**Kick-off: remote-controlled four-wheel-drive slope mower, battery carrier**

A river and drainage authority mows dikes, basins and the ground under its solar panels. People can't safely ride or walk there. It is tendering for an electric carrier that pushes the mowing decks it already owns. We plan for 400 a year.

Work
- Slopes up to 40 degrees with any deck. The machine must also stop and hold there without power.
- 4 kW of traction power, at least 6 km/h on the level, and turning on the spot.
- Two hours between battery changes at a mean draw of 3 kW, deck included.

Decks (existing)
- Up to 88 kg, running on their own castors; the carrier pushes and steers them.
- Two 16 mm pins, 352 mm apart between the middles of whatever holds them. The pins must be free to rise and fall by at least 120 mm.
- Two chains per deck, by which the carrier can take part of its weight.
- Supply at 50.4 V nominal, up to 3 kW, through the decks' two-pole 120 A connector.

Size, without a deck
- At most 1,250 mm wide, 1,400 mm long and 600 mm high, to pass under the panels and fit the authority's trailers.
- At most 200 kg, with at least 80 mm of ground clearance.

Use and upkeep
- One person changes the battery on level ground within two minutes, without lifting gear and without lifting more than 25 kg.
- Rain, wet grass and hosing down are normal.
- A stop button on the machine must stop and hold it even if the controller has failed. Loss of the radio signal must stop it too.
- The authority's own workshops do the repairs. They must be able to change a wheel's drive with hand tools.

The designer's answer:

**What 40 degrees asks**

I start with the slope. I allow 180 kg for the carrier, and the heaviest deck adds 88 kg. On 40 degrees the pair pulls downhill with 268 × 9.81 × sin 40 = 1,690 N. The deck's castors resist none of it, so the carrier's tyres must.

Height and track decide whether it rolls over. The battery is the largest single mass, so it goes low between the rear wheels, with its middle 290 mm above the ground. The drives sit at axle height, 185 and 226 mm. I put the centre of mass below 300 mm. With the narrower rear half-track of 372 mm, it tips sideways at atan(372/300) = 51 degrees.

Turning on the spot with the fewest exposed joints means skid steering, so the wheelbase stays short at 505 mm. With a friction of 0.84, scrubbing takes 0.84 × 1,766 N × 0.25 m, about 370 N m. The four wheels at their rating give about 930 N m. A longer wheelbase would climb more steadily but scrub more turf.

**Four drives, because the battery wants the middle**

One motor per side with chains to both wheels is the obvious alternative. It needs room inside the frame, and a broken chain on a bank takes a wheel's brake with it. The bay between the sills is 434 mm wide, and the battery's carriage with its rollers and pegs fills 425 mm of it. So each wheel gets its own motor, brake and reducer in one unit that reaches into the rim.

The bought motor gives 1,000 W, and 4.1 N m continuously at climbing pace. The front reducers are 40:1 and the rear ones 32:1, for tyres of 452 and 370 mm. At equal motor speed the rear tyres run about 2 % faster; each motor has its own inverter output, which can trim that. The reducer's rating of 120 N m sets the limit: 2 × 120/0.226 + 2 × 120/0.185 = 2,360 N, against 1,690 N. At 3,280 rpm the front wheels turn at 82 rpm, which is 7.0 km/h.

The brakes are spring-applied, 6 N m on each motor shaft. Through the gears they hold 240 N m at a front wheel and 192 N m at a rear one, 4,200 N in all at the ground.

Two 30206 taper rollers, back to back, carry each hub. In front their middle lies 37 mm inboard of the tyre's. If one front wheel took the whole 1,690 N sideways, the hub would see 1,690 × 0.226 = 382 N m. Its 30 mm seat with the 22 mm spline inside has a section modulus of 1,880 mm³, so the stress is 203 MPa. That leaves out the sharp shoulder and the reversal at each turn, so the hub's fatigue strength isn't shown. It has to be worked out, with a radius at the shoulder and the heat treatment of the 42CrMo4. Eight M6 screws on a 152 mm circle hold the drive, with about 1.5 kN on the worst one.

All four housings are the same. The front tyre is 254 mm wide, so a 42 mm spacer ring moves the front drives out and leaves 20 mm between tyre and frame.

**The frame**

Two 6 mm S355 side plates carry the drives. Inside them, two 5 mm cheeks enclose the electronics and carry the lift. Two 30 × 3 tubes, 290 mm apart, form a portal that leans back 30 degrees, and two 30 mm square tubes cross below. Behind, each side plate becomes a closed sill with a 4 mm inner plate beside the battery bay. A bent tube round the tail carries the rear hood and the battery's lock.

**Getting 55 kg out by hand**

Fourteen cells of 3.6 V and 150 Ah make 50.4 V and 7.56 kWh. The cells alone weigh 36 kg, and I allow 55 kg for the complete cartridge. Lifting it out from above breaks the 25 kg limit, and sliding it out level needs a table. So the pack sits in a basket with its own rollers and wheels, on ramps falling 20 degrees to the rear. After 290 mm the basket has dropped 99 mm and its wheels meet the ground.

The operator lifts only the tail: 540 N × 164/562 = 157 N, or 16 kg. Pushing it back up the ramp takes 540 × sin 20 = 185 N. Two pegs drop behind 6 mm lips, so the cartridge stays put when unlocked, and an index plunger locks it.

**A lift without an actuator**

The decks carry themselves, so powered arms would add mass and fight the ground. Two 10 mm arms swing freely through 30 degrees, which moves the pins by 133 mm. Across the slope the deck loads each arm sideways with 278 N at 261 mm. At the pivot, where holes leave 41 mm of the 70 mm height, that gives about 105 MPa in S355. Two long, soft springs take the deck's chains and move some of its weight onto the tyres.

**Making 400 a year**

Most plates and sheet parts are laser-cut and bent, the perforated ones are punched on a turret press, and the frame is welded in a jig; apart from a small die for the busbars, this volume doesn't need press tools of its own. The pivot bushes' seats are reamed in line after welding. The 1,600 drive housings are sand-cast in A356 round a core, and all seats but the seal's are turned in one chucking, so that motor and wheel bearings line up. Brake covers are spun. Only the cell trays and the controller's cover are moulded, because they need insulating ribs or a sealed box shape; their walls have draft. Motors, reducers, brakes, bearings, tyres, inverters and cells are bought.

**Power and stopping**

From a low pack the motors draw 110 A with their losses, the deck 71 A and the 24 V side about 4 A. That puts 185 A on a 200 A main fuse, whose derating in its sealed box must be worked out. The 50 mm² leads run over the pack and through the bulkhead. Motor cables leave through split grommets and end in keyed plugs. The stop button has two contacts. One cuts the feed of the contactor and brakes, the other the inverters' enable line, so neither needs the controller. The radio receiver has a fail-safe and reports to the controller over CAN. A failed controller would miss that, so the receiver also has two stop relays, one in series with each contact. They are rated for 6 A; the contactor and the four brakes draw 4.1 A. These are coils on direct current, so relays and button still need a proven rating for breaking them.

**Assembly and service**

The frame is welded and coated. Then come the electronics from the front and from above, the arms and springs, the four bench-built drives from outside, the front hood, the wheels, the cartridge and the rear hood. To change a drive, the workshop takes off the wheel, eight screws and one plug. The front plugs are reached with both hoods off, the rear ones from the empty battery bay. Two screws in each drive release its brake for towing, but the rear ones face the battery bay, so the cartridge must come out first. On a bank those 55 kg could run away, so there an outside 24 V supply must open the brakes, with the carrier and whoever goes down to it roped first. I count towing off a bank as missed: an inlet within reach, and the supply's way past a dead controller and open stop relays to the four brakes (88 W), have still to be worked out.

**Check against the brief**

- 40 degrees, holding torque: met. Either axle's brakes alone give at least 2,076 N against 1,690 N.
- 40 degrees, driving torque: met with all four wheels loaded, 2,360 N. Nose uphill, nearly all the weight rests on the rear wheels, whose rating gives 1,297 N. Over the bare carrier's 1,135 N that leaves 162 N for rolling resistance, which has to be measured in grass; with the heaviest deck they must run above their rating. So must the front wheels, rated for 1,062 N, when the bare carrier backs uphill. I count both as missed. A winch at the crest, which stops and holds with the carrier, must make up the rest, at the cost of an anchor.
- 40 degrees, grip: the bare carrier needs a friction of 0.84, to be tested on wet grass. With the 88 kg deck it needs 1,690/1,353 = 1.25 before the springs help. I count that as missed: at a friction of 0.84 the heaviest deck stops at about 29 degrees. So the winch must hold all 1,690 N. Without its rope the carrier must stop before grip or balance runs out. For that the telemetry unit has a tilt sensor, and the controller stops the drives at a set angle, or when the reading fails. At that angle it must still let the carrier back out the way it came, or someone would have to go down to it. The angle has to come from the tests on wet grass and on the tilt table, and only a signal that the winch's rope holds may lift it.
- Tipping: 51 degrees sideways. End over end, nose uphill or downhill, I estimate only 40 to 45 degrees for the bare carrier, which is no real margin. To be tested on a tilt table. The rope must pull at the tail, clear of the deck's blades, and no lower than the centre of mass; how hard has to be worked out. On the rope the nose therefore stays downhill.
- Traction power: 4 × 1,000 W at the motors, but about 3.7 kW after the gears' losses; the buyer must say where the 4 kW counts. 6 km/h: met, with 7.0 km/h. Turning on the spot: met by torque.
- Two hours: met when new, 7.56/3 = 2.5 h. At 80 % capacity, 2.0 h leaves nothing for cold, so the age at which a pack retires has to be set.
- Deck pins and supply: met, 16.3 mm holes 352 mm apart, 133 mm of travel and a 100 A fuse for 71 A. Chains: the springs have a hook for each; how much weight they take is still to be calculated.
- Size: met, about 1,100 × 1,255 × 511 mm over tyres, arm tips and screw heads.
- Mass: not shown. The 180 kg is my allowance against 200 kg; the parts' weights must be added up, then confirmed on the scales.
- Ground clearance: met as drawn, 95 mm under the sills. That leaves the tyres 15 mm to flatten, to be measured at full weight.
- Battery change: the lift is met at 16 kg; two minutes is to be tested. The roller axles pass the rear drives with 2.7 mm, or 1.2 mm with the basket pushed to one side, so the welding jig must hold that width.
- Water: the drives, their plugs, the inverters and the controller are sealed. The battery's and the deck's power connectors are only sheltered by the hoods and the front cover, so hosing is to be tested.
- Stop button and radio loss: provided in the wiring, without the controller. Both to be tested.
- Drive change with hand tools: met, the screws' 152 mm circle lies clear of the 124 mm hub.

**Open points**

Not yet in the model that follows, and all needed before its release:
- the winch, its hitch and the signal that its rope holds
- the outside supply for the brakes and its inlet
- the radius at the hubs' shoulder

design.py (build123d, millimetres) builds the pieces and their assembly, and ends with product, the parts list, where each made piece names the folder of its shop programs. Its other words: bodies: what moves as one, the first standing still; joins: how the copies of a body hold; joints: a tree, each at 0 in the pose drawn; stops: copies that meet at the end of a range; couples: gears, screws, belts and cables; rolls: how it runs on the floor; cables: drawn only; order: each copy with the way it comes from, and how far; show: about six seconds of the product at work; along: threaded on before the wire is fixed; yearly: how many are made in a year; spec: the ratings, loads, sizes and flows of such a product; drives: what moves each axis; tools: tool points with their payload; unit: two parts of one bought reducer or screw. Part 1 of 5:

FILE: design.py
"""Radio-controlled four-wheel-drive slope mower: the bare carrier with its battery cartridge.

x runs across, y to the rear and z up, from the floor under the front axle. Round pieces are built about z; frame plates
about x = 0 in the side view; hoods, rail and basket about the carrier's middle plane; the pack about its own underside.
"""
import math
from functools import cache

from build123d import *


def sin(angle):
    return math.sin(math.radians(angle))


def cos(angle):
    return math.cos(math.radians(angle))


def tan(angle):
    return math.tan(math.radians(angle))


def step(point, length, angle):
    """In the side view: the point so far along that direction."""
    return point[0] + length * cos(angle), point[1] + length * sin(angle)


def bearing_of(a, b):
    return math.degrees(math.atan2(b[1] - a[1], b[0] - a[0]))


def tangent_from(point, centre, radius, side):
    """Where a line from the point touches a circle, on the one side or the other."""
    return step(centre, radius, bearing_of(centre, point) + side * math.degrees(math.acos(radius / math.dist(point, centre))))


SIDES = (-1, 1)
LOW = (Align.CENTER, Align.CENTER, Align.MIN)
HIGH = (Align.CENTER, Align.CENTER, Align.MAX)
M3, M4, M5, M6, M8, M10, M12 = 3.4, 4.5, 5.5, 6.6, 9, 11, 13  # clearance holes
CLINCH = {4: 5.4, 5: 6.4, 6: 8.7}  # holes for self-clinching nuts

# Wheels
FRONT_R, FRONT_W, FRONT_X, FRONT_PITCHES, KNOB_H = 226, 254, 422, 11, 12  # tyre 18 x 10-10
REAR_R, REAR_W, REAR_X, REAR_PITCHES, BLOCK_H = 185, 152, 372, 26, 5  # tyre 15 x 6.00-6
WHEELBASE = 505
FRONT_AXLE, REAR_AXLE = (0, FRONT_R), (WHEELBASE, REAR_R)
FRONT_RIM = dict(seat=254, flange=276, well=216, half=101, pcd=100)  # rim 10 x 8
REAR_RIM = dict(seat=152, flange=171, well=132, half=57, pcd=80)  # rim 6 x 4.5
RIM_T, DISC_T, VALVE_HOLE = 3, 4, 11.3  # hole for a TR412 valve
STUD_D, STUD_L, STUD_KNURL, STUD_HEAD, STUD_SEAT = 10, 25, 10.5, (15.5, 3), (16, 3.2)  # press-in wheel studs; the nuts have 60 degree cones

# Frame
FRAME_X, SIDE_T, CHEEK_X, CHEEK_T, BAND_T, SILL_X, BAY_T = 275, 6, 143, 5, 3, 221, 4
TUBE_D, TUBE_WALL, PORTAL_LEAN, PORTAL_H, UPRIGHT_W, UPRIGHT_SHORT = 30, 3, 30, 290, 40, 4
TUBE_R, INNER_X, CHEEK_OUT = TUBE_D / 2, FRAME_X - SIDE_T, CHEEK_X + CHEEK_T
PORTAL_UP = 90 - PORTAL_LEAN
PORTAL_FOOT = (-193, 168)
PORTAL_HEAD = step(PORTAL_FOOT, PORTAL_H, PORTAL_UP)
UPRIGHT_BOLTS, SLEEVE_D, SLEEVE_WALL = (42, 252), 12, 1.5  # along the upright; sleeves in the box sections
SILL_KNEE, SILL_TAIL, SILL_HEEL, SILL_SOLE, SILL_TOE = (330, 296), (610, 274), (610, 125), (580, 95), (460, 95)
SILL_HEAD = tangent_from(SILL_KNEE, PORTAL_HEAD, TUBE_R, 1)
SILL_FOOT = tangent_from(SILL_TOE, PORTAL_FOOT, TUBE_R, -1)
CROSS_YS, CROSS_Z, CROSS_W, CROSS_WALL = (85, 185), 150, 30, 2
BELLY_Z, TRAY_Z = CROSS_Z - CROSS_W / 2, CROSS_Z + CROSS_W / 2
BULKHEAD_Y, BULKHEAD_T, BULKHEAD_TOP = CROSS_YS[1] + CROSS_W / 2, 2, 468
TRAY_BOLTS = [(s * 118, y) for s in SIDES for y in CROSS_YS]

# Hoods and tail rail
HOOD_T, HOOD_X, HOOD_Z, SEAM_Y, SEAM_GAP, HOOD_SLOPE = 1.5, 226, 508, 212, 3, 10
SEAM_FOOT = (336, 324)
BROW_Y, NOSE_FOOT = -22, (-43, 434.5)
RECESS_Z, RECESS_SLOPE, RECESS_FRONT_X, RECESS_REAR, RECESS_RIM = 447, 6, 116, (110, 154), (144, 170)
HOOD_TAPER, TAIL_Y, TAIL_SLOPE, TAIL_R, RAIL_SLOPE = 2.3, 752, 36, 70, 15
RAIL_START, RAIL_R, FOOT_T = 8, 75, 4
VENT = [(-97, 273), (97, 273), (59.5, 656), (-59.5, 656)]
VENT_SCREWS = [(s * x, y) for s in SIDES for x, y in ((118, 338), (103, 490), (88, 642))]
MESH_T, MESH_HOLE, VENT_PITCH, BASKET_PITCH, BAFFLE_DROP = 1.5, 10, 12, 14, 18
HOOP_T, HOOP_W, TONGUE_X, HOOD_TAB_T, TAB_T = 3, 42, 150, 5, 6
TOP_SCREW, NOSE_SCREW_X, SIDE_SCREW, MARKER = (98, 189), 129, (278, 371), (156, 453)
CONTROL_HOLE, CONTROL_PITCH, CONTROL_AT, BEACON_AT, BEACON = 22.3, 69, 145, 52, (112, 44)  # holes for 22 mm controls
CONSOLE_T, CONSOLE_X, CONSOLE_SCREWS, KNOB_DOWN, KNOB_WASHER = 2.5, CHEEK_X - 0.3, (45, 195), 45, 2.5
LOCATOR_AT, LOCATOR_T, LOCATOR_PLAY = (60, 350), 2.5, 2.5  # along the rail
ANTENNA, ANTENNA_LEAD_X = (115, 47, 5), 18  # the plinth under the beacon

# Front cover, lights and springs
COVER_T, COVER_X = 1.5, CHEEK_X - 0.5
COVER = [(-219, 190), (-219, 207), (-131, 362), (-66, 408)]
COVER_BOLT, COVER_KNOB = (-185, 208), (109, 60)
CROSS_BOLT, CROSS_BOLT_D, LUG_X, LUG_T, LUG_R, SHELF_Z = (-91, 414), 12, 204, 4, 13, 378
CROSS_BOLT_PLAY = 0.5  # the bolt is only a pin for the spring's eye: its lock nut stops short of the lug
LIGHT, LIGHT_X, LIGHT_FRONT, LIGHT_Z, LIGHT_PIN, STIRRUP_W, STIRRUP_T = (160, 54, 43), 179, -102, 456.5, (-74, 428), 42, 2.5
SPRING_OD, SPRING_WIRE, SPRING_COILS, SPRING_PITCH, SPRING_X, SPRING_LEAN, HOOK_R = 31, 3.5, 52, 3.65, 185, 4.5, 11

# Lift
PIVOT, ARM_X, ARM_T, ARM_L, ARM_HALF, ARM_BOSS, LIFT_RANGE = (-125, 212), 171, 10, 261, 23, 35, 30
ARM_DROOP = bearing_of(PORTAL_FOOT, PIVOT) - math.degrees(math.asin((ARM_HALF + TUBE_R) / math.dist(PORTAL_FOOT, PIVOT)))
IMPLEMENT_KG = 88
ROD_D, ROD_THREAD, ROD_END, BUSH_OD, BUSH_L, BUSH_FLANGE = 16, 12, 30, 22, 16, 3
TIE_W, TIE_T, TIE_AT, TENON_W = 16, 8, 17, 10
HEEL_L, HEEL_HALF, LIFT_STOP = 100, 16, (36, 50, 10)  # the arm's heel behind the pivot, and the block that it lands on

# Wheel drive; z runs outward from the housing's mounting face
DRIVE_OD, DRIVE_FLANGE, FLANGE_T, MOUNT_PCD, FRONT_SPACER = 136, 164, 14, 152, 42
STATOR_OD, STATOR_ID, STATOR_Z, STACK, WINDING, ROTOR_BORE, AIR_GAP = 115, 87, -17.5, 25, 6.5, 72, 0.6
REDUCER_OD, REDUCER_Z, REDUCER_L, REDUCER_PCD, FRONT_RATIO, REAR_RATIO = 104, 15, 34, 90, 40, 32
SHIELD_Z, SHIELD_T, SHIELD_SPIGOT, SHIELD_PCD, SHIELD_HUB = -32.5, 3.5, 5, 127, 44
WHEEL_BEARING, MOTOR_BEARING = (30, 62, 17.25), (15, 32, 9)  # 30206, back to back and packed with grease, and 6002
WHEEL_SEAT, MOTOR_SEAT = WHEEL_BEARING[1] - 0.05, MOTOR_BEARING[1] + 0.01  # P7 in aluminium; H6 in steel, so that the outer rings can slide
HUB_SHOULDER, MOTOR_BEARING_ZS, SEAL_Z, NOSE_Z, WAVE_H = 86, (-33, -10), 86.5, 94, 1.6
HUB_FACE, HUB_T, HUB_PILOT, HUB_END, SEAL_D, SEAL_OD = 105, 10, 50, 51, 40, 68
SPLINE_D, SPLINE_MODULE, SPLINE_TEETH, HUB_THREAD, HUB_RECESS = 22, 1.25, 16, 16, (36, 102)  # spline DIN 5480; the recess for the nut: diameter, floor
BRAKE_Z, BRAKE_BORE, SUN_BORE, CUP_SEAT = SHIELD_Z - SHIELD_T, 14, 14, 16
BRAKE_NM, BRAKE_D, BRAKE_L, BRAKE_PCD, BRAKE_DISC, BRAKE_PLATE, BRAKE_HUB, BRAKE_SEAT = 6, 87, 36.3, 72, 6, 5, (24, 18), 31.5
RELEASE_X, RELEASE_HOLE = 26, 10  # two screws draw the armature off the disc, for towing
CAP_ID, CAP_DEEP, CAP_T, CAP_BEND = 110, 38, 1.5, 1.5
SOCKET_D, SOCKET_Z, PLUG_RISE, PLUG_ARM, REAR_TILT = 20, -60, 23.5, 40, 30  # the rear drives lean their sockets forward, under the sills' tops
STATOR_SCREW_Z, DOWEL = -12, (6, 16)
SPIGOT_RING, CAP_RING = (112, 2), (117, 1.5)  # O-rings, squeezed by 23 %
KEY, KEY_L, KEY_ZS = 5, 12, (-45.5, 21.5)  # keys DIN 6885 A
MOTOR_CLIMB, MOTOR_PEAK, MOTOR_RPM, GEAR_EFFICIENCY, REDUCER_NM = 4.1, 9, 3280, 0.92, 120  # the motor gives 4.1 N m without end up to 1000 rpm, a climbing pace, and 3 at full speed

# Cartridge
BASKET_X, BASKET_D, BASKET_R, BASKET_FRONT, WING_Y, WING_T, WING_TOP = 157, 20, 65, 222, 300, 3, 288
RIM_FRONT, RIM_TAIL, SKID_TAIL, POST_X, POST_D = (270, 275), (812, 402), (730, 135), 83.9, 16
ROLLER, ROLLER_D, TROLLEY, TROLLEY_D, TROLLEY_W, STUB_D = (250, 261.5), 30, (254, 150), 100, 20, 12
PEG, PEG_D, PEG_BOSS, PEG_SPIGOT = (595, SKID_TAIL[1]), 14, 22, 12
WING_X, FLOOR_T, SIDE_PLAY = BASKET_X + BASKET_D / 2 + WING_T, 2, 1.5
RAMP_SLOPE, RAMP_X, RAMP_T, RAMP_FRONT, RAMP_FLARE = -20, WING_X + SIDE_PLAY, 5, -22, (25, 68)
GUIDE_END, GUIDE_GAP, WITHDRAWAL = 90, 3, 290  # the cartridge's wheels meet the floor at the end of the withdrawal
LEDGE_X, LEDGE_T, LEDGE_LIP, LEDGE_PLAY, TAIL_LIFT = 201, 10, 6, 5, 1.1  # the tail is lifted by so many degrees to pass the lips
LOCK_AT, LOCK_PIN, LOCK_THREAD, LOCK_TRAVEL, LOCK_BODY, LOCK_T = (760, 416), 12, 20, 12, 33, 8  # the index plunger
LOCK_HEX, LOCK_KNOB, CATCH_HEX = (22, 10), (33, 32), (13, 6)  # across, and high
LOCK_LUG_X, LOCK_LUG_T, LOCK_HOLE, LOCK_NOSE = 78, 4, 18, (30, 25)  # the nose's length and angle
LOCK_X, LOCK_PLATE_X = LOCK_LUG_X - 3.5, LOCK_LUG_X - 16  # end of the plunger's body, and the face for its nut
HANDLE_DROP, HANDLE_L, HANDLE_W, HANDLE_T, HANDLE_CRANK, GRIP_D = 33, 212, 16, 4, (158, 182, 14), 20  # its pivot lies so far under the rim
HANDLE_BOSS, HANDLE_SHOULDER, CATCH_AT, CATCH_PIN, CATCH_THREAD, CATCH_BODY = (10, 14, 6), (8, 10), 126, 5, 10, 17
CASE, CASE_T, LID_T, LID_DEEP, PACK_Y = (249, 368, 305), 1.5, 2, 42, 414
CELL, CELLS, TERMINAL_X, TERMINAL_H = (220, 44, 102), 7, 85, 4
CELL_PAD, PAD_SQUEEZED = 2, 1.4  # the pads then press the cells with about 1.5 kN, and have 4 mm left for a row to swell
CELL_PITCH = CELL[1] + PAD_SQUEEZED
ROW = CELLS * CELL_PITCH + PAD_SQUEEZED
END_PLATE, EAR_X, EAR_SCREW_X, TIE_ROD_X, TIE_ROD_ZS, TIE_ROD_L = (245.4, 8, 117), 102, 110, 116, (20, 82), 350
CELL_TRAY, TRAY_WALL, TRAY_RIM = (240, ROW + 2 * END_PLATE[1]), 3, 6
TIER, END_Y = END_PLATE[2] + TRAY_WALL, (ROW + END_PLATE[1]) / 2
CELL_YS, CELL_ZS = [(k - (CELLS - 1) / 2) * CELL_PITCH for k in range(CELLS)], [CASE_T + TRAY_WALL + k * TIER for k in (0, 1)]
BUSBAR, BUSBAR_HUMP, BAR_W, BAR_T, BAR_BOLT_Z = (36, 2), 4, 30, 3, 255  # 72 and 90 mm2
STRAP_YS, STRAP_W, STRAP_T, LID_SCREW = (-122, 0, 122), 30, 1.5, (45, 172)
PANEL, PANEL_Z, PANEL_T, BREATHER_Z, BREATHER_D = (150, 150), 227, 2, 265, 32

# Electrics
MAIN_LEAD, DECK_LEAD, INVERTER_LEAD, MOTOR_CABLE, LEAD_D = 13, 10, 9, 13, 4.6  # over the insulation of 50, 25 and 16 mm2, the hybrid cable, and its 6 mm2 phases
TRAY_T, TRAY_FRONT, BOARD, BOARD_AT, BOARD_T, STANDOFF = 3, -90, (150, 90), (0, -28), 1.6, 10
BOARD_HOLES = [(a * x, b * y) for x, y in ((70, 40), (44, 27)) for a in SIDES for b in SIDES]
BOARD_BOX, BOX_T, BOX_FLANGE, BOX_SCREWS, GASKET, GASKET_GAP = (156, 96, 22.6), 2.5, (200, 117), (188, 80), (6, 3), 2
HEADERS, HEADER_PITCH, HEADER_W, HEADER_H, HEADER_PLUG_H, HEADER_PIN, PIN_HOLE = {35: 27, 23: -27}, 4, 22, 34, 56, 1.4, 1.7  # sealed headers in three rows: ways, and y on the board
INVERTER, INVERTER_AT, INVERTER_HOLES = (140, 140, 40), (125, 275), 120
MOTOR_GLAND, SUPPLY_GLAND, GLAND_L = (24, 29), (61, 13), 15  # on the inverter's front edge and on its face
CONTACTOR_AT, CONTACTOR_H, CONTACTOR_POLE, CONVERTER_AT, CONVERTER, CONVERTER_GLANDS = (50, 165), 88, 14, (-52, 155), (70, 74, 32), {"key": -22, "in": 0, "out": 22}
FUSE_AT, FUSE_BOX = (0, 75), (170, 64, 45)
FUSE_GLANDS = {"converter": (-70, 11, 6), "pack -": (-20, 11, MAIN_LEAD), "pack +": (8, 11, MAIN_LEAD), "to contactor": (36, 11, MAIN_LEAD), "from contactor": (64, 11, MAIN_LEAD), "left +": (-60, -11, INVERTER_LEAD), "left -": (-40, -11, INVERTER_LEAD),
               "implement +": (-18, -11, DECK_LEAD), "implement -": (4, -11, DECK_LEAD), "right -": (40, -11, INVERTER_LEAD), "right +": (60, -11, INVERTER_LEAD)}  # x, y, cable
RADIO_XS, RADIO_Z, RADIO, RADIO_SOCKET, SIGNAL_PLUG, DECK_PLUG, PLATE_Y = (-72, 72), 385, (80, 55, 24), 20, 45, (-18, 378), -20
MOTOR_GROMMETS, MOTOR_HOLE, LAMP_GROMMET, GROMMET_HOLE = [(0.5, INVERTER_AT[1] + s * MOTOR_GLAND[0]) for s in SIDES], 40, (32, 412), 14  # a motor's plug passes the hole
LEAD_GRIPS, GRIP_WALL = [(-20, 453, MAIN_LEAD), (8, 453, MAIN_LEAD), (32, 453, 4)], 3  # in the bulkhead: x, z, cable
CLIP_AT, CLIP_ABOVE, CLIP_RISE, CLIP_REACH = (5, 88), 35, 8.8, 16  # along and above the roller's track; the P-clip holds its cable so far from the face and from its screw
POWER_PLUG, DECK_SOCKET, PLUG_TONGUE = (80, 55, 25), (64, 46, 20), 27
PLUG_GUIDED = PLUG_TONGUE - 2  # after which the plug leaves its socket and is lifted away


def at(point, z=(0, 0, 1), x=None):
    return Location(Plane(origin=point, z_dir=z, x_dir=x))


def across(x, point, way):
    """A place on a side face: z points along x that way, y up."""
    return at((x, *point), (way, 0, 0), (0, way, 0))


def sloping(point, angle, x=0):
    """A plane through a point of the side view, rising to the rear at that angle."""
    return Plane((x, *point), x_dir=(1, 0, 0), z_dir=(0, -sin(angle), cos(angle)))


def side_view(point, angle, x=0):
    """A plane of the side view about that point, turned by that angle: z points along x."""
    return Plane((x, *point), x_dir=(0, cos(angle), sin(angle)), z_dir=(1, 0, 0))


def seen_in(plane, point):
    return tuple(plane.to_local_coords(Vector(0, *point)))[:2]


def height_on(a, b, y):
    return a[1] + (y - a[0]) * tan(bearing_of(a, b))


def circle_of(pcd, count, start=45):
    return [step((0, 0), pcd / 2, start + k * 360 / count) for k in range(count)]


def corners_of(length, width):
    return [(a * length / 2, b * width / 2) for a in SIDES for b in SIDES]


def drill(places, d, deep=12):
    """Holes through sheet, square to each place."""
    with Locations(*places):
        Cylinder(d / 2, deep, mode=Mode.SUBTRACT)


def turned(*profile):
    """A solid of revolution from (diameter, z) points."""
    with BuildPart() as body:
        with BuildSketch(Plane.XZ):
            Polygon(*[(d / 2, z) for d, z in profile], align=None)
        revolve(axis=Axis.Z)
    return body.part


def ring(bore, outside, z0, z1):
    return turned((bore, z0), (outside, z0), (outside, z1), (bore, z1))


def has_edge(corners, a, b):
    return any((p - b).length < 0.01 and (q - a).length < 0.01 for p, q in zip(corners, corners[1:] + corners[:1]))


def folded(facets, folds, t, inside=None, radius=None):
    """Sheet metal under a skin of flat facets. Edges named in folds are bent; other edges that meet are left as open weld seams."""
    radius, skin, normal, flats, roots = radius or t, {}, {}, {}, {}
    for name, corners in facets.items():
        corners = [Vector(c) for c in corners]
        n = sum((a.cross(b) for a, b in zip(corners, corners[1:] + corners[:1])), Vector()).normalized()
        flip = inside is not None and n.dot(corners[0] - Vector(inside)) < 0
        skin[name], normal[name] = (corners[::-1], -n) if flip else (corners, n)
    for name in dict.fromkeys(f for fold in folds for f in fold):
        corners, n = skin[name], normal[name]
        flat = Face(Wire.make_polygon(corners))
        for k, a in enumerate(corners):
            before, b, after = corners[k - 1], corners[(k + 1) % len(corners)], corners[(k + 2) % len(corners)]
            for other in (o for o in skin if has_edge(skin[o], a, b)):
                along = (b - a).normalized()
                inward, angle = n.cross(along), n.get_angle(normal[other])
                convex, bent = normal[other].dot(inward) < 0, (name, other) in folds or (other, name) in folds
                back = (radius + t * convex) * tan(angle / 2) if bent else 0.1 + t * convex * tan(angle / 2)
                p, q = (end + along * way * (4 * back if (near - end).dot(inward) > 0.01 else t * bent) for end, near, way in ((a, before, -1), (b, after, 1)))
                flat = flat.cut(Face(Wire.make_polygon([p - inward * 0.01, q - inward * 0.01, q + inward * back, p + inward * back]))).faces().sort_by(SortBy.AREA)[-1]
                roots[name, other] = (a + inward * back, along, inward, angle, convex)
        flats[name] = flat
    solids = [Solid.extrude(flat, -normal[name] * t) for name, flat in flats.items()]
    for one, other in folds:
        start, along, inward, angle, convex = roots[one, other]
        spans = [[(Vector(v) - start).dot(along) for v in flats[f].vertices() if abs((Vector(v) - roots[f, g][0]).dot(roots[f, g][2])) < 0.001] for f, g in ((one, other), (other, one))]
        p, q, n = start + along * max(map(min, spans)), start + along * min(map(max, spans)), normal[one]
        axis = Axis(p - n * (radius + t), along) if convex else Axis(p + n * radius, -along)
        solids.append(Solid.revolve(Face(Wire.make_polygon([p, q, q - n * t, p - n * t])), angle, axis))
    return solids[0].fuse(*solids[1:], tol=0.0001).clean()


def strip(profile, width, t):
    """A strip folded along a line of the side view; the metal lies to the right of that line."""
    facets = {k: [(-width / 2, *a), (width / 2, *a), (width / 2, *b), (-width / 2, *b)] for k, (a, b) in enumerate(zip(profile, profile[1:]))}
    return folded(facets, [(k, k + 1) for k in range(len(facets) - 1)], t)


def channel(width, length, deep, t):
    """A U with its back on z = 0 and its two flanges hanging at the ends of its width."""
    facets = {s: [(s * width / 2, y, z) for y, z in ((-length / 2, 0), (length / 2, 0), (length / 2, -deep), (-length / 2, -deep))] for s in SIDES}
    facets[0] = [(a * width / 2, b * length / 2, 0) for a, b in ((-1, -1), (1, -1), (1, 1), (-1, 1))]
    return folded(facets, [(0, -1), (0, 1)], t, (0, 0, -1))


def mirrored(points):
    return [(-x, y, z) for x, y, z in points]


def hoop_path(front, tail, radius):
    """Centre line of a U: from its right front end, round both tail corners, to the left front end."""
    return FilletPolyline(front, tail, *mirrored([tail, front]), radius=radius)


def bent_tube(front, tail, radius, d, wall):
    with BuildPart() as tube:
        with BuildLine() as path:
            hoop_path(front, tail, radius)
        with BuildSketch(Plane(front, z_dir=Vector(tail) - Vector(front))):
            Circle(d / 2)
            Circle(d / 2 - wall, mode=Mode.SUBTRACT)
        sweep(path=path.wire())
    return tube.part


def staggered(pitch, u0, u1, v0, v1):
    """Centres of a 60 degree perforation, in columns along v."""
    column = pitch * cos(30)
    return [(i * column, (j + i % 2 / 2) * pitch) for i in range(math.floor(u0 / column), math.ceil(u1 / column) + 1) for j in range(math.floor(v0 / pitch), math.ceil(v1 / pitch) + 1)]


# ---------------------------------------------------------------- Frame
def upright_point(s):
    return step(PORTAL_FOOT, s, PORTAL_UP)


def hood_height(y):
    return HOOD_Z - (SEAM_Y - y) * tan(HOOD_SLOPE)


BROW = (BROW_Y, hood_height(BROW_Y))
NOSE_SLOPE = bearing_of(NOSE_FOOT, BROW)
RECESS_LIP = step(NOSE_FOOT, (RECESS_Z - NOSE_FOOT[1]) / sin(NOSE_SLOPE), NOSE_SLOPE)
HOOD_TOP, NOSE, RECESS = sloping((SEAM_Y, HOOD_Z), HOOD_SLOPE), sloping(NOSE_FOOT, NOSE_SLOPE), sloping(RECESS_LIP, RECESS_SLOPE)
CONSOLE = RECESS.offset(-HOOD_T - 0.5)
CONSOLE_FIXINGS = [tuple(CONSOLE.from_local_coords((0, y, -16)))[1:] for y in CONSOLE_SCREWS]
PLATE_FIXINGS = [(PLATE_Y + 18, z) for z in (360, 396)]
INVERTER_FIXINGS = [(INVERTER_AT[0] + a, INVERTER_AT[1] + b) for a, b in corners_of(INVERTER_HOLES, INVERTER_HOLES)]
COVER_TOP = sloping(COVER[2], bearing_of(*COVER[2:]))
COVER_TOP_L = math.dist(*COVER[2:])


def mount_circle(axle=(0, 0), tilt=0):
    return [(axle[0] + a, axle[1] + b) for a, b in circle_of(MOUNT_PCD, 8, 22.5 + tilt)]


DOWELS = circle_of(MOUNT_PCD, 2, 0)


@cache
def make_side_plate():
    with BuildPart() as plate:
        with BuildSketch(Plane.YZ):
            Polygon(*[step(p, TUBE_R, PORTAL_UP + 90) for p in (PORTAL_HEAD, PORTAL_FOOT)], SILL_FOOT, SILL_TOE, SILL_SOLE, SILL_HEEL, SILL_TAIL, SILL_KNEE, SILL_HEAD, align=None)
            with Locations(PORTAL_FOOT, PORTAL_HEAD):
                Circle(TUBE_R)
            with Locations(FRONT_AXLE, REAR_AXLE):
                Circle(DRIVE_OD / 2 + 0.25, mode=Mode.SUBTRACT)
            with Locations(*mount_circle(FRONT_AXLE), *mount_circle(REAR_AXLE, REAR_TILT)):
                Circle(6 / 2, mode=Mode.SUBTRACT)
            with Locations(FRONT_AXLE), Locations(*DOWELS):
                Circle((DOWEL[0] + 0.1) / 2, mode=Mode.SUBTRACT)
            with Locations(*[p for p in PLATE_FIXINGS + INVERTER_FIXINGS if math.dist(p, FRONT_AXLE) > DRIVE_OD / 2]):  # for a driver to reach the cheek's screws
                Circle(12 / 2, mode=Mode.SUBTRACT)
            with Locations(*map(upright_point, UPRIGHT_BOLTS)):
                Circle(M8 / 2, mode=Mode.SUBTRACT)
            with Locations(PIVOT):  # lets the pivot rod, the tie bars and a socket pass
                Circle(28, mode=Mode.SUBTRACT)
        extrude(amount=SIDE_T / 2, both=True)
    return plate.part


@cache
def make_top_band():
    with BuildPart() as band:
        add(strip([step(SILL_HEAD, 9.2, bearing_of(SILL_HEAD, SILL_KNEE)), SILL_KNEE, SILL_TAIL, SILL_HEEL, step(SILL_SOLE, 1.5, 45)], INNER_X - SILL_X, BAND_T))
    return band.part


@cache
def make_bottom_band():
    with BuildPart() as band:
        add(strip([step(SILL_SOLE, 1.5, 180), SILL_TOE, step(SILL_FOOT, 9.2, bearing_of(SILL_FOOT, SILL_TOE))], INNER_X - SILL_X, BAND_T))
    return band.part


@cache
def make_portal_tube():
    with BuildPart() as tube:
        with BuildSketch(Plane.YZ):
            Circle(TUBE_R)
            Circle(TUBE_R - TUBE_WALL, mode=Mode.SUBTRACT)
        extrude(amount=INNER_X, both=True)
    return tube.part


@cache
def make_upright():
    """Box section along y, notched at both ends for the portal's tubes."""
    with BuildPart() as upright:
        with BuildSketch(Plane.XZ.offset(-UPRIGHT_SHORT)):
            RectangleRounded(UPRIGHT_W, TUBE_D, 2 * CROSS_WALL)
            RectangleRounded(UPRIGHT_W - 2 * CROSS_WALL, TUBE_D - 2 * CROSS_WALL, CROSS_WALL, mode=Mode.SUBTRACT)
        extrude(amount=2 * UPRIGHT_SHORT - PORTAL_H)
        drill([across(0, (y, 0), 1) for y in (0, PORTAL_H)], TUBE_D, 2 * UPRIGHT_W)
        drill([across(0, (y, 0), 1) for y in UPRIGHT_BOLTS], SLEEVE_D, 2 * UPRIGHT_W)
    return upright.part


@cache
def make_upright_sleeve():
    return ring(SLEEVE_D - 2 * SLEEVE_WALL, SLEEVE_D, 0, UPRIGHT_W)  # keeps the bolt from crushing the upright


@cache
def make_cross_tube_sleeve():
    return ring(SLEEVE_D - 2 * SLEEVE_WALL, SLEEVE_D, 0, CROSS_W)  # the belly bolts clamp through it


@cache
def make_cross_tube():
    with BuildPart() as tube:
        with BuildSketch(Plane.YZ):
            RectangleRounded(CROSS_W, CROSS_W, 2 * CROSS_WALL)
            RectangleRounded(CROSS_W - 2 * CROSS_WALL, CROSS_W - 2 * CROSS_WALL, CROSS_WALL, mode=Mode.SUBTRACT)
        extrude(amount=INNER_X, both=True)
        drill([(x, 0) for x, y in TRAY_BOLTS if y == CROSS_YS[0]], SLEEVE_D, 2 * CROSS_W)
    return tube.part


TIE_SLOT = (TIE_AT - 1, math.hypot(TIE_AT + TIE_T, TIE_W / 2) + 1)  # radii of the tie bars' slots
TIE_HALF = math.degrees(math.atan2(TIE_W / 2, TIE_AT))


@cache
def make_cheek():
    top = [tuple(CONSOLE.from_local_coords((0, y, -4)))[1:] for y in (24, 230)]
    with BuildPart() as cheek:
        with BuildSketch(Plane.YZ):
            Polygon(step(PORTAL_FOOT, TUBE_R, 170), PORTAL_FOOT, step(PORTAL_FOOT, TUBE_R, -50), (-150, BELLY_Z), (BULKHEAD_Y, BELLY_Z), (BULKHEAD_Y, top[1][1]), top[1], top[0], step(PORTAL_HEAD, TUBE_R, 20), PORTAL_HEAD,
                    step(PORTAL_HEAD, TUBE_R, 140), step(CROSS_BOLT, LUG_R, 90), step(CROSS_BOLT, LUG_R, 190), step(COVER[2], 44, bearing_of(*COVER[2:])), *COVER[2::-1], align=None)
            with Locations(CROSS_BOLT):
                Circle(LUG_R)
            with Locations(PORTAL_FOOT, PORTAL_HEAD):
                Circle(TUBE_R + 0.1, mode=Mode.SUBTRACT)
            with Locations(*[(y, CROSS_Z) for y in CROSS_YS]):
                Rectangle(CROSS_W + 0.2, CROSS_W + 0.2, mode=Mode.SUBTRACT)
            for turn in (90, 270):  # slots for the tie bars, which stay clear of their ends
                first, last = turn + ARM_DROOP - LIFT_RANGE - TIE_HALF - 3, turn + ARM_DROOP + TIE_HALF + 3
                with BuildLine():
                    inner, outer = (CenterArc(PIVOT, r, first, last - first) for r in TIE_SLOT)
                    Line(inner @ 0, outer @ 0)
                    Line(inner @ 1, outer @ 1)
                make_face(mode=Mode.SUBTRACT)
            for d, points in ((BUSH_OD, [PIVOT]), (M12, [CROSS_BOLT]), (M6, [COVER_BOLT]), (MOTOR_HOLE, MOTOR_GROMMETS), (GROMMET_HOLE, [LAMP_GROMMET]), (M5, CONSOLE_FIXINGS + PLATE_FIXINGS + INVERTER_FIXINGS)):
                with Locations(*points):
                    Circle(d / 2, mode=Mode.SUBTRACT)
        extrude(amount=CHEEK_T / 2, both=True)
    return cheek.part


@cache
def make_lift_stop():
    with BuildPart() as block:
        with BuildSketch():
            Rectangle(*LIFT_STOP[:2])
        extrude(amount=-LIFT_STOP[2])
    return block.part


RADIO_FIXINGS = [(x + s * 28, RADIO_Z) for x in RADIO_XS for s in SIDES]


@cache
def make_bulkhead():
    with BuildPart() as wall:
        with BuildSketch(Plane.XZ):
            with Locations((0, (BELLY_Z + BULKHEAD_TOP) / 2)):
                RectangleRounded(2 * CHEEK_OUT - 4, BULKHEAD_TOP - BELLY_Z, 2)
            for x, z, d in LEAD_GRIPS:
                with Locations((x, z)):
                    Circle(d / 2 + GRIP_WALL, mode=Mode.SUBTRACT)
            with Locations(*RADIO_FIXINGS):
                Circle(M5 / 2, mode=Mode.SUBTRACT)
        extrude(amount=-BULKHEAD_T)
    return wall.part


def sill_height(y):
    return height_on(SILL_HEAD, SILL_KNEE, y) if y < SILL_KNEE[0] else height_on(SILL_KNEE, SILL_TAIL, y)


TOP_SCREWS = [HOOD_TOP.location * Pos(s * TOP_SCREW[0], (TOP_SCREW[1] - SEAM_Y) / cos(HOOD_SLOPE)) for s in SIDES]
NOSE_SCREWS = [NOSE.location * Pos(s * NOSE_SCREW_X, 10) for s in SIDES]
SIDE_SCREWS = [across(s * HOOD_X, SIDE_SCREW, s) for s in SIDES]


@cache
def make_hoop():
    """The arch under the seam of the two hoods."""
    x, under = HOOD_X - HOOD_T, HOOD_TOP.offset(-HOOD_T)
    front, rear = (tuple(under.from_local_coords((0, y, 0)))[1:] for y in (2 - HOOP_W, 2))
    heel, toe = SEAM_FOOT[0] - 6, SEAM_FOOT[0] - HOOP_W - 6
    leg = [(x, *p) for p in (front, rear, step(rear, 12, HOOD_SLOPE - 90), (heel, SEAM_FOOT[1] + 8), (heel, sill_height(heel)), (toe, sill_height(toe)), (toe, SEAM_FOOT[1] + 4), step(front, 24, HOOD_SLOPE - 90))]
    with BuildPart() as hoop:
        add(folded({"top": leg[:2] + mirrored(leg[1::-1]), "left": mirrored(leg), "right": leg}, [("top", "left"), ("top", "right")], HOOP_T, (0, SEAM_Y, 400)))
        drill(TOP_SCREWS + SIDE_SCREWS, CLINCH[5])
    return hoop.part


# The rear hood's skirt stands on the rail: the plane of its lower edge, of its right side and of its tail
SKIRT_FOOT = sloping((SEAM_FOOT[0] + SEAM_GAP, SEAM_FOOT[1]), RAIL_SLOPE)
SEAM_SLOPE = bearing_of(SEAM_FOOT, (SEAM_Y, HOOD_Z))
SKIRT_SIDE = Plane((HOOD_X, SEAM_Y + SEAM_GAP, HOOD_Z), z_dir=Vector(-tan(HOOD_TAPER), 1, 0).cross(Vector(0, cos(SEAM_SLOPE), sin(SEAM_SLOPE))))
SKIRT_TAIL = sloping((TAIL_Y, HOOD_Z), -TAIL_SLOPE)
CORNER_AXIS = SKIRT_SIDE.intersect(SKIRT_TAIL)
RAIL_DROP = SKIRT_FOOT.z_dir * -(TUBE_R + 0.9)
RAIL_TAIL = Vector(CORNER_AXIS.intersect(SKIRT_FOOT)) + RAIL_DROP
RAIL_WAY = (RAIL_TAIL - RAIL_DROP - Vector(HOOD_X, *tuple(SKIRT_FOOT.origin)[1:])).normalized()
RAIL_FRONT = Vector(HOOD_X, *tuple(SKIRT_FOOT.origin)[1:]) + RAIL_DROP + RAIL_WAY * RAIL_START


@cache
def make_rail():
    return bent_tube(tuple(RAIL_FRONT), tuple(RAIL_TAIL), RAIL_R, TUBE_D, 2)


@cache
def make_rail_foot():
    """Shuts the rail's end and stands on the sill."""
    low = (RAIL_FRONT.Z - sill_height(RAIL_FRONT.Y)) / cos(RAIL_SLOPE) - 1.15
    with BuildPart() as foot:
        with BuildSketch():
            Circle(TUBE_R - 0.5)
            Rectangle(TUBE_D - 1, low, align=(Align.CENTER, Align.MAX))
        extrude(amount=FOOT_T)
    return foot.part


def rail_underside(y):
    return y, RAIL_FRONT.Z + (y - RAIL_FRONT.Y) * tan(RAIL_SLOPE) - TUBE_R / cos(RAIL_SLOPE)


RAMP, TRACK, LOCK = sloping(ROLLER, RAMP_SLOPE), side_view(ROLLER, RAMP_SLOPE), side_view(LOCK_AT, RAMP_SLOPE)
PEG_ALONG, PEG_ABOVE = seen_in(TRACK, PEG)
RAMP_END = PEG_ALONG + 30
CLIP_SCREWS = [tuple(TRACK.from_local_coords((along, CLIP_ABOVE + CLIP_REACH)))[1:] for along in CLIP_AT]
STRUT = ((505, 545), (574, 614))  # y of its front and rear edge, at the sill and at the rail


@cache
def make_bay_plate():
    """Inner wall of the sill, with the slotted strut that carries the rail."""
    front, rear, feet = BASKET_FRONT, SILL_TAIL[0], [(y, sill_height(y) - 1) for y, _ in STRUT]
    heads = [rail_underside(y) for _, y in STRUT]
    with BuildPart() as plate:
        with BuildSketch(Plane.YZ):
            Polygon((front, height_on(SILL_FOOT, SILL_TOE, front) + 1), (SILL_TOE[0], SILL_TOE[1] + 1), (SILL_SOLE[0], SILL_SOLE[1] + 1), (rear - 1, SILL_HEEL[1] - 8), (rear - 1, SILL_TAIL[1] - 1), feet[1], heads[1], heads[0], feet[0],
                    (SILL_KNEE[0], SILL_KNEE[1] - 1), (front, sill_height(front) - 1), align=None)
            SlotArc(Edge.make_line((550, 298), (572, 336)), 18, mode=Mode.SUBTRACT)
            with Locations(REAR_AXLE):
                Circle(CAP_ID / 2 + 7, mode=Mode.SUBTRACT)
            with Locations(Location(REAR_AXLE, REAR_TILT)), Locations((-24, 73)):  # window for the drive's plug
                RectangleRounded(76, 54, 8, mode=Mode.SUBTRACT)
            with Locations(*CLIP_SCREWS):
                Circle(4 / 2, mode=Mode.SUBTRACT)
        extrude(amount=BAY_T / 2, both=True)
    return plate.part


@cache
def make_ramp():
    """The cartridge's roller climbs it. Its end lies 35 under the arriving roller, and is flared to steer the basket in; x runs from the bay plate into the bay."""
    wide, axle, (flare, lead) = SILL_X - BAY_T - RAMP_X, seen_in(TRACK, REAR_AXLE)[0], RAMP_FLARE
    with BuildPart() as ramp:
        with BuildSketch():
            Polygon((0, RAMP_FRONT), (wide, RAMP_FRONT), (wide, RAMP_END - lead), (wide - flare, RAMP_END), (0, RAMP_END), align=None)
            with Locations((0, axle)):  # room for the rear drive
                RectangleRounded(2 * (wide - 24), CAP_ID, 5, mode=Mode.SUBTRACT)
        extrude(amount=RAMP_T / 2, both=True)
    return ramp.part


@cache
def make_peg_ledge():
    """Stands on the ramp, about the peg. Its nose picks the peg up, and the peg drops behind the lip, so that the cartridge stays when it is unlocked."""
    r, sole, end = PEG_D / 2, -ROLLER_D / 2 - PEG_ABOVE, RAMP_END - PEG_ALONG + 0.5
    with BuildPart() as ledge:
        with BuildSketch():
            Polygon((-26, sole), (end, sole), (end, sole - 7), (end + 24, sole - 7), (end + 24, sole - 4), (r + 3, LEDGE_LIP - r), (r, LEDGE_LIP - r), (r, -r), (-r - LEDGE_PLAY, -r), (-r - LEDGE_PLAY, 2 * r), (-20, 2 * r), align=None)
        extrude(amount=LEDGE_T / 2, both=True)
    return ledge.part


@cache
def make_guide():
    """Keeps the roller down on its ramp."""
    wide = SILL_X - BAY_T - RAMP_X
    with BuildPart() as guide:
        with BuildSketch():
            Polygon((0, RAMP_FRONT), (wide, RAMP_FRONT), (wide, GUIDE_END - 20), (wide - 7, GUIDE_END), (0, GUIDE_END), align=None)
        extrude(amount=RAMP_T / 2, both=True)
    return guide.part


@cache
def make_spring_bracket(side):
    """Outer lug of the cross bolt, and the shelf for the light and the buffer."""
    x, z, front, rear = LUG_X + LUG_T, SHELF_Z - LUG_T, LIGHT_PIN[0] - 13, PORTAL_HEAD[0] + 4
    lug = [(x, *p) for p in ((front, z), (rear, z), (rear, PORTAL_HEAD[1] - 12), PORTAL_HEAD, step(PORTAL_HEAD, TUBE_R - 2, 140), step(CROSS_BOLT, LUG_R, 90), step(CROSS_BOLT, LUG_R, 215), (front, z + 22))]
    shelf = [lug[0], lug[1], (CHEEK_OUT, rear, z), (CHEEK_OUT, front, z)]
    with BuildPart() as bracket:
        add(folded({"shelf": shelf, "lug": lug}, [("shelf", "lug")], LUG_T, (LIGHT_X, front, 400)))
        with Locations(across(x - LUG_T / 2, CROSS_BOLT, 1)):
            Cylinder(LUG_R, LUG_T)
        drill([across(x, CROSS_BOLT, 1)], M12)
        drill([across(x, PORTAL_HEAD, 1)], TUBE_D + 0.2)
        drill([(LIGHT_X, LIGHT_PIN[0], z)], M6)
        if side < 0:
            mirror(about=Plane.YZ, mode=Mode.REPLACE)
    return bracket.part


def make_left_spring_bracket():
    return make_spring_bracket(-1)


def make_right_spring_bracket():
    return make_spring_bracket(1)


@cache
def make_cover_tab():
    with BuildPart() as tab:
        with BuildSketch():
            with Locations(((CHEEK_X - COVER_KNOB[0]) / 2, 0)):
                Rectangle(CHEEK_X - COVER_KNOB[0], 28)
            Circle(14)
            Circle(6 / 2, mode=Mode.SUBTRACT)
        extrude(amount=-TAB_T)
    return tab.part


@cache
def make_hood_tab():
    with BuildPart() as tab:
        with BuildSketch():
            with Locations((0, -1.7)):
                RectangleRounded(18, 17.4, 1)
            Circle(5 / 2, mode=Mode.SUBTRACT)
        extrude(amount=-HOOD_TAB_T)
    return tab.part


@cache
def make_lock_plate():
    """About the plunger; it reaches over the basket's rim to the rail."""
    (a, b), boss = seen_in(LOCK, tuple(RAIL_TAIL)[1:]), 17
    with BuildPart() as plate:
        with BuildSketch():
            Polygon(step((0, 0), boss, -20), (28, b - 17), (a - 6, b - TUBE_R + 2), (a, b), (a - TUBE_R + 2, b + 3), (12, b + 3), step((0, 0), boss, 150), align=None)
            Circle(boss)
            Circle(LOCK_THREAD / 2, mode=Mode.SUBTRACT)
            with Locations((a, b)):
                Circle(TUBE_R + 0.1, mode=Mode.SUBTRACT)
        extrude(amount=LOCK_T)
    return plate.part


KNOB_PLACE = SKIRT_TAIL.location * Pos(0, KNOB_DOWN)


@cache
def make_knob_plate():
    rail = (KNOB_PLACE.inverse() * Pos(0, RAIL_TAIL.Y, RAIL_TAIL.Z)).position
    reach = rail.Y - math.sqrt(TUBE_R**2 - (rail.Z + HOOD_T + KNOB_WASHER + TAB_T) ** 2) - 0.1
    with BuildPart() as plate:
        with BuildSketch():
            Polygon((-30, -12), (30, -12), (75, reach - 16), (75, reach), (-75, reach), (-75, reach - 16), align=None)
            Circle(6 / 2, mode=Mode.SUBTRACT)
        extrude(amount=-TAB_T)
    return plate.part


# ---------------------------------------------------------------- Hoods and covers
def front_hood_skin():
    lip, foot = (RECESS_FRONT_X, *RECESS_LIP), (RECESS_FRONT_X, *NOSE_FOOT)
    back = (*RECESS_REAR, RECESS_Z + (RECESS_REAR[1] - RECESS_LIP[0]) * tan(RECESS_SLOPE))
    rim = (*RECESS_RIM, hood_height(RECESS_RIM[1]))
    wall = Plane(lip, z_dir=(Vector(back) - Vector(lip)).cross(Vector(rim) - Vector(lip)))
    brow = tuple(Vector(Axis((0, *BROW), (1, 0, 0)).intersect(wall)))
    seam, corner, chin = (HOOD_X, SEAM_Y, HOOD_Z), (HOOD_X, *BROW), (HOOD_X, *NOSE_FOOT)
    hem = [(HOOD_X, y, sill_height(y) + 0.5) for y in (SEAM_FOOT[0], SILL_KNEE[0], NOSE_FOOT[0] + 8)]
    halves = {"side": [corner, seam, (HOOD_X, *SEAM_FOOT), *hem, chin], "nose": [brow, corner, chin, foot, lip], "wall": [lip, back, rim, brow]}
    skin = {(name, s): points if s > 0 else mirrored(points) for name, points in halves.items() for s in SIDES}
    for name, points in {"top": [seam, corner, brow, rim], "floor": [lip, back], "back": [back, rim], "lip": [lip, foot]}.items():
        skin[name] = points + mirrored(points[::-1])
    return skin


@cache
def make_front_hood():
    with BuildPart() as hood:
        add(folded(front_hood_skin(), [("top", (name, s)) for name in ("nose", "side") for s in SIDES], HOOD_T, (0, 150, 300)))
        drill(TOP_SCREWS + NOSE_SCREWS + SIDE_SCREWS, M6)  # wide, for the weldments' scatter
        drill([across(s * HOOD_X, MARKER, s) for s in SIDES], CONTROL_HOLE)
    return hood.part


@cache
def make_recess():
    with BuildPart() as recess:
        add(folded(front_hood_skin(), [("floor", other) for other in ("lip", "back", ("wall", -1), ("wall", 1))], HOOD_T, (0, 150, 300)))
        with BuildSketch(RECESS):
            with Locations((0, CONTROL_AT)):
                SlotOverall(190, 46)
            with Locations((0, BEACON_AT)):
                SlotOverall(BEACON[0] + 7, BEACON[1] + 7)
        extrude(amount=2 * HOOD_T, both=True, mode=Mode.SUBTRACT)
    return recess.part


def tail_body():
    """The rear hood as a solid: flat sides and tail, joined by two round corners that lean with the tail."""
    way = CORNER_AXIS.direction * math.copysign(1, CORNER_AXIS.direction.Z)
    section = Plane(RAIL_TAIL - RAIL_DROP + way * -600, x_dir=SKIRT_SIDE.z_dir, z_dir=way)
    section.origin = Vector(CORNER_AXIS.intersect(section))
    with BuildPart() as body:
        with BuildSketch(section):
            tail = section.to_local_coords(section.origin + SKIRT_TAIL.z_dir.cross(way) * 400)
            tail = tail if tail.X < 0 else -tail
            Polygon((0, 0), (tail.X, tail.Y), (tail.X, -900), (0, -900), align=None)
        extrude(amount=1400)
        fillet(body.edges().filter_by(Axis(section.origin, way)).sort_by_distance(section.origin)[0], TAIL_R)
        split(bisect_by=Plane.YZ)
        split(bisect_by=Plane.XY.offset(HOOD_Z - HOOD_T), keep=Keep.BOTTOM)
        split(bisect_by=SKIRT_FOOT)
        split(bisect_by=sloping((SEAM_Y + SEAM_GAP, HOOD_Z), SEAM_SLOPE), keep=Keep.BOTTOM)
        mirror(about=Plane.YZ)
    return body.part


@cache
def make_hood_top():
    with BuildPart() as top:
        extrude(tail_body().faces().sort_by(Axis.Z)[-1], amount=HOOD_T)
        with BuildSketch(Plane.XY.offset(HOOD_Z)):
            Polygon(*VENT, align=None)
            with Locations(*VENT_SCREWS):
                Circle(M5 / 2)
        extrude(amount=-HOOD_T, mode=Mode.SUBTRACT)
    return top.part


SKIRT_EDGE = SKIRT_TAIL.to_local_coords(RAIL_TAIL - RAIL_DROP).Y
FINGER_NOTCH, FINGER_R = [(-78, SKIRT_EDGE + 1), (-56, SKIRT_EDGE - 19), (56, SKIRT_EDGE - 19), (78, SKIRT_EDGE + 1)], 16


@cache
def make_hood_skirt():
    outside = [f for f in tail_body().faces() if f.normal_at().Y > 0 and -0.2 < f.normal_at().Z < 0.9]
    with BuildPart() as skirt:
        thicken(outside, amount=-HOOD_T)
        with BuildSketch(SKIRT_TAIL) as cuts:  # finger notch and the knob's hole
            Polygon(*FINGER_NOTCH, align=None)
            fillet(cuts.vertices().group_by(Axis.Y)[0], FINGER_R)
            with Locations((0, KNOB_DOWN)):
                Circle(8 / 2)
        extrude(amount=2 * HOOD_T, both=True, mode=Mode.SUBTRACT)
    return skirt.part

@cache
def make_hood_locator():
    """Hangs from the skirt inside the rail, and leads the hood onto it; about the rail's axis, x pointing inward."""
    skirt, flank = SKIRT_SIDE.to_local_coords(RAIL_FRONT).Z + HOOD_T, TUBE_R + LOCATOR_PLAY
    with BuildPart() as plate:
        with BuildSketch():
            Polygon((skirt, 55), (skirt, flank + 3), (flank, flank + 3), (flank, -2), (flank + 10, -18), (flank + 14, -18), (flank + 14, 28), (skirt + 8, 55), align=None)
        extrude(amount=LOCATOR_T / 2, both=True)
    return plate.part


@cache
def make_hood_tongue():
    knee = (SEAM_Y + 17, HOOD_Z - HOOD_T)
    with BuildPart() as tongue:  # hooks under the hoop
        add(strip([step(knee, 30, RAIL_SLOPE + 180), knee, (knee[0] + 35, knee[1])], 30, 2.5))
    return tongue.part


def vent_half_width(y):
    return VENT[1][0] + (y - VENT[1][1]) * (VENT[2][0] - VENT[1][0]) / (VENT[2][1] - VENT[1][1])


def vent_outline(front, rear):
    return [(s * (vent_half_width(y) + 38), y) for s, y in ((-1, front), (1, front), (1, rear), (-1, rear))]


VENT_OUTLINE = vent_outline(VENT[0][1] - 8, VENT[2][1] + 14)
VENT_HOLES = [(x, y) for x, y in staggered(VENT_PITCH, -110, 110, VENT[0][1], VENT[2][1]) if VENT[0][1] <= y <= VENT[2][1] + 2 and abs(x) < vent_half_width(y) + 4]


@cache
def make_vent_mesh():
    holes = [Wire.make_circle(d / 2, Plane((*p, 0))) for d, points in ((MESH_HOLE, VENT_HOLES), (M5, VENT_SCREWS)) for p in points]
    with BuildPart() as mesh:
        extrude(Face(Wire.make_polygon(VENT_OUTLINE), holes), amount=MESH_T, dir=(0, 0, -1))
    return mesh.part


@cache
def make_vent_baffle():
    with BuildPart() as baffle:  # keeps rain off the pack
        with BuildSketch() as blank:
            Polygon(*vent_outline(VENT[0][1] - 8, VENT[2][1] - 2), align=None)
            fillet(blank.vertices(), 6)
            with Locations(*VENT_SCREWS):
                Circle(M5 / 2, mode=Mode.SUBTRACT)
        extrude(amount=-HOOD_T)
    return baffle.part


NOTCH = [(-90, COVER_TOP_L + 2), (-56, 20), (56, 20), (90, COVER_TOP_L + 2)]  # the loom's way out, on the cover's top facet
NOTCH_R = 32


@cache
def make_front_cover():
    slope = bearing_of(*COVER[1:3])
    facets = {k: [(-COVER_X, *a), (COVER_X, *a), (COVER_X, *b), (-COVER_X, *b)] for k, (a, b) in enumerate(zip(COVER, COVER[1:]))}
    flange = [(COVER_X, *p) for p in (COVER[1], COVER[2], step(step(COVER[2], 10, slope + 180), 20, slope - 90), step(step(COVER[1], 40, slope), 40, slope - 90), step(step(COVER[1], 4, slope), 40, slope - 90))]
    with BuildPart() as cover:
        add(folded({**facets, "left": mirrored(flange), "right": flange}, [(1, 0), (1, 2), (1, "left"), (1, "right")], COVER_T, (0, 0, 250)))
        with BuildSketch(COVER_TOP) as cuts:
            Polygon(*NOTCH, align=None)
            fillet(cuts.vertices().group_by(Axis.Y)[0], NOTCH_R)
            with Locations(*[(s * COVER_X, COVER_TOP_L) for s in SIDES]):
                RectangleRounded(40, 62, 6)
            with Locations(*[(s * COVER_KNOB[0], COVER_KNOB[1]) for s in SIDES]):
                Circle(8 / 2)
        extrude(amount=2 * COVER_T, both=True, mode=Mode.SUBTRACT)
        drill([across(s * COVER_X, COVER_BOLT, s) for s in SIDES], CLINCH[6])
    return cover.part


def edge_trim(notch, radius, short=0):
    with BuildPart() as trim:
        with BuildLine() as edge:
            FilletPolyline(step(notch[0], short, bearing_of(*notch[:2])), *notch[1:3], step(notch[3], short, bearing_of(notch[3], notch[2])), radius=radius)
        with BuildSketch(Plane(edge.wire() @ 0, x_dir=(0, 0, 1), z_dir=edge.wire() % 0)):
            with Locations((-COVER_T / 2, 1.5)):
                RectangleRounded(6, 8, 2.5)
            with Locations((-COVER_T / 2, 4)):
                Rectangle(COVER_T, 8, mode=Mode.SUBTRACT)
        sweep(path=edge.wire())
    return trim.part


@cache
def make_edge_trim():
    return edge_trim(NOTCH, NOTCH_R)


@cache
def make_hood_trim():
    return edge_trim(FINGER_NOTCH, FINGER_R, 8)


CONSOLE_SPAN = (22, 230)
BEACON_STUDS = [(s * 35, BEACON_AT) for s in SIDES]


@cache
def make_console():
    with BuildPart() as console:
        with Locations((0, sum(CONSOLE_SPAN) / 2)):
            add(channel(2 * CONSOLE_X, CONSOLE_SPAN[1] - CONSOLE_SPAN[0], 26, CONSOLE_T))
        drill([(k * CONTROL_PITCH, CONTROL_AT) for k in (-1, 0, 1)], CONTROL_HOLE)
        drill(BEACON_STUDS, M5)
        drill([(k * ANTENNA_LEAD_X, BEACON_AT) for k in (-1, 0, 1)], 12)
        drill([across(s * CHEEK_X, (y, -16), s) for s in SIDES for y in CONSOLE_SCREWS], CLINCH[5])
    return console.part


@cache
def make_belly_plate():
    nose = step(PORTAL_FOOT, TUBE_R + 2, -115)
    with BuildPart() as plate:
        add(strip([(BULKHEAD_Y, BELLY_Z - 2), (-150.6, BELLY_Z - 2), (nose[0], nose[1] - 0.3)], 2 * CHEEK_OUT, 2))
        drill([(x, y, BELLY_Z) for x, y in TRAY_BOLTS], M6)
    return plate.part


def beside(point, half):
    return [(point[0] + s * half, point[1]) for s in SIDES]


CONTACTOR_FEET, CONVERTER_FEET, FUSE_FEET = beside((0, 0), 34), beside((0, 0), 42), corners_of(188, 60)
UNIT_FIXINGS = [(x + a, y + b) for (x, y), feet in ((CONTACTOR_AT, CONTACTOR_FEET), (CONVERTER_AT, CONVERTER_FEET), (FUSE_AT, FUSE_FEET)) for a, b in feet]
BOARD_FIXINGS, BOX_FIXINGS = ([(BOARD_AT[0] + a, BOARD_AT[1] + b) for a, b in holes] for holes in (BOARD_HOLES, corners_of(*BOX_SCREWS)))


@cache
def make_electronics_tray():
    with BuildPart() as tray:
        with BuildSketch():
            with Locations((0, (BULKHEAD_Y - 2 + TRAY_FRONT) / 2)):
                RectangleRounded(2 * CHEEK_X - 14, BULKHEAD_Y - 2 - TRAY_FRONT, 6)
            for d, points in ((CLINCH[6], TRAY_BOLTS), (CLINCH[5], UNIT_FIXINGS), (CLINCH[4], BOX_FIXINGS), (4.2, BOARD_FIXINGS)):
                with Locations(*points):
                    Circle(d / 2, mode=Mode.SUBTRACT)
        extrude(amount=TRAY_T)
    return tray.part


def header_length(ways):
    return HEADER_PITCH * (ways // 3) + 14


def header_pins(ways):
    """Three staggered rows, from the one at -y."""
    counts = (ways // 3 + 1, ways // 3, ways // 3 + 1)
    return [(HEADER_PITCH * (k - (count - 1) / 2), HEADER_PITCH * (row - 1)) for row, count in enumerate(counts) for k in range(count)]


def box_shape(wall):
    """The board cover's inside, or with its wall its outside; two degrees of draft."""
    with BuildPart() as shape:
        with BuildSketch():
            RectangleRounded(BOARD_BOX[0] + 2 * wall, BOARD_BOX[1] + 2 * wall, 5 + wall)
        extrude(amount=BOARD_BOX[2] + wall, taper=2)
        fillet(shape.edges().group_by(Axis.Z)[-1], 1.5 + wall)
    return shape.part


@cache
def make_board_cover():
    """Keeps wet grass off the board. Its four feet meet the tray when the gasket is squeezed by a third."""
    with BuildPart() as cover:
        with BuildSketch():
            RectangleRounded(*BOX_FLANGE, 6)
        extrude(amount=BOX_T)
        add(box_shape(BOX_T))
        fillet([e for e in cover.edges() if abs(e.center().Z - BOX_T) < 0.01 and abs(e.center().X) < BOX_FLANGE[0] / 2 - 8 and abs(e.center().Y) < BOX_FLANGE[1] / 2 - 2], 1.2)
        add(box_shape(0), mode=Mode.SUBTRACT)
        with Locations(*corners_of(*BOX_SCREWS)):
            Cylinder(4.5, GASKET_GAP, align=HIGH)
        drill(corners_of(*BOX_SCREWS), M4)
        with BuildSketch(Plane.XY.offset(BOARD_BOX[2])):
            for ways, y in HEADERS.items():
                with Locations((0, y)):
                    RectangleRounded(header_length(ways) + 2, HEADER_W + 2, 4)
        extrude(amount=BOX_T, mode=Mode.SUBTRACT)
    return cover.part


@cache
def foam_frame(length, width, corner):
    """A foam strip laid round a rectangle of that outside size, at its free thickness under z = 0."""
    with BuildPart() as gasket:
        with BuildSketch():
            RectangleRounded(length, width, corner)
            RectangleRounded(length - 2 * GASKET[0], width - 2 * GASKET[0], max(corner - GASKET[0], 0.5), mode=Mode.SUBTRACT)
        extrude(amount=-GASKET[1])
    return gasket.part


SOCKET_PLATE = at((0, PLATE_Y, DECK_PLUG[1]), (0, -1, 0), (1, 0, 0))
SOCKET_FIXINGS = [(DECK_PLUG[0] - 20 + k * 18, 0) for k in (0, 1)]


@cache
def make_socket_plate():
    with BuildPart() as plate:
        add(channel(2 * CONSOLE_X, 58, 28, CONSOLE_T))
        drill(SOCKET_FIXINGS, CLINCH[4])
        with BuildSketch():
            with Locations((-100, 0)):
                RectangleRounded(44, 38, 10)
        extrude(amount=-CONSOLE_T, mode=Mode.SUBTRACT)
        drill([across(s * CHEEK_X, (z - DECK_PLUG[1], PLATE_Y - y), s) for s in SIDES for y, z in PLATE_FIXINGS], CLINCH[5])
    return plate.part


STIRRUP_H = LIGHT_PIN[1] - SHELF_Z
STIRRUP_LEG, STIRRUP_BAR = STIRRUP_H + 6, 18


@cache
def make_light_stirrup():
    with BuildPart() as stirrup:
        add(channel(STIRRUP_W, STIRRUP_BAR, STIRRUP_LEG, STIRRUP_T))
        drill([(0, 0)], M6)
        drill([across(0, (0, -STIRRUP_H), 1)], M5, 2 * STIRRUP_W)
    return stirrup.part


# ---------------------------------------------------------------- Lift
@cache
def make_lift_arm():
    """In the side view, about its pivot, pointing to the front."""
    hump, neck = ARM_HALF + 22, -math.sqrt(ARM_BOSS**2 - ARM_HALF**2)
    with BuildPart() as arm:
        with BuildSketch(Plane.YZ):
            with BuildLine() as outline:
                FilletPolyline((neck, ARM_HALF), (-122, ARM_HALF), (-136, hump), (-210, hump), (-222, ARM_HALF), (-ARM_L, ARM_HALF), radius=10)
                ThreePointArc((-ARM_L, ARM_HALF), (-ARM_L - ARM_HALF, 0), (-ARM_L, -ARM_HALF))
                Line((-ARM_L, -ARM_HALF), (neck, -ARM_HALF))
                ThreePointArc((neck, -ARM_HALF), (ARM_BOSS, 0), (neck, ARM_HALF))
            make_face()
            with Locations(((HEEL_L - HEEL_HALF) / 2, 0)):  # the heel
                RectangleRounded(HEEL_L + HEEL_HALF, 2 * HEEL_HALF, 6)
            with Locations((-ARM_L, 0)):  # the implement's 16 mm pin
                Circle(16.3 / 2, mode=Mode.SUBTRACT)
            with Locations((-172, hump - 16)):
                SlotOverall(66, 11, mode=Mode.SUBTRACT)
            Circle(12.3 / 2, mode=Mode.SUBTRACT)
            with Locations(*[(0, s * (TIE_AT + TIE_T / 2)) for s in SIDES]):  # mortises
                Rectangle(TENON_W + 0.2, TIE_T + 0.2, mode=Mode.SUBTRACT)
        extrude(amount=ARM_T / 2, both=True)
    return arm.part
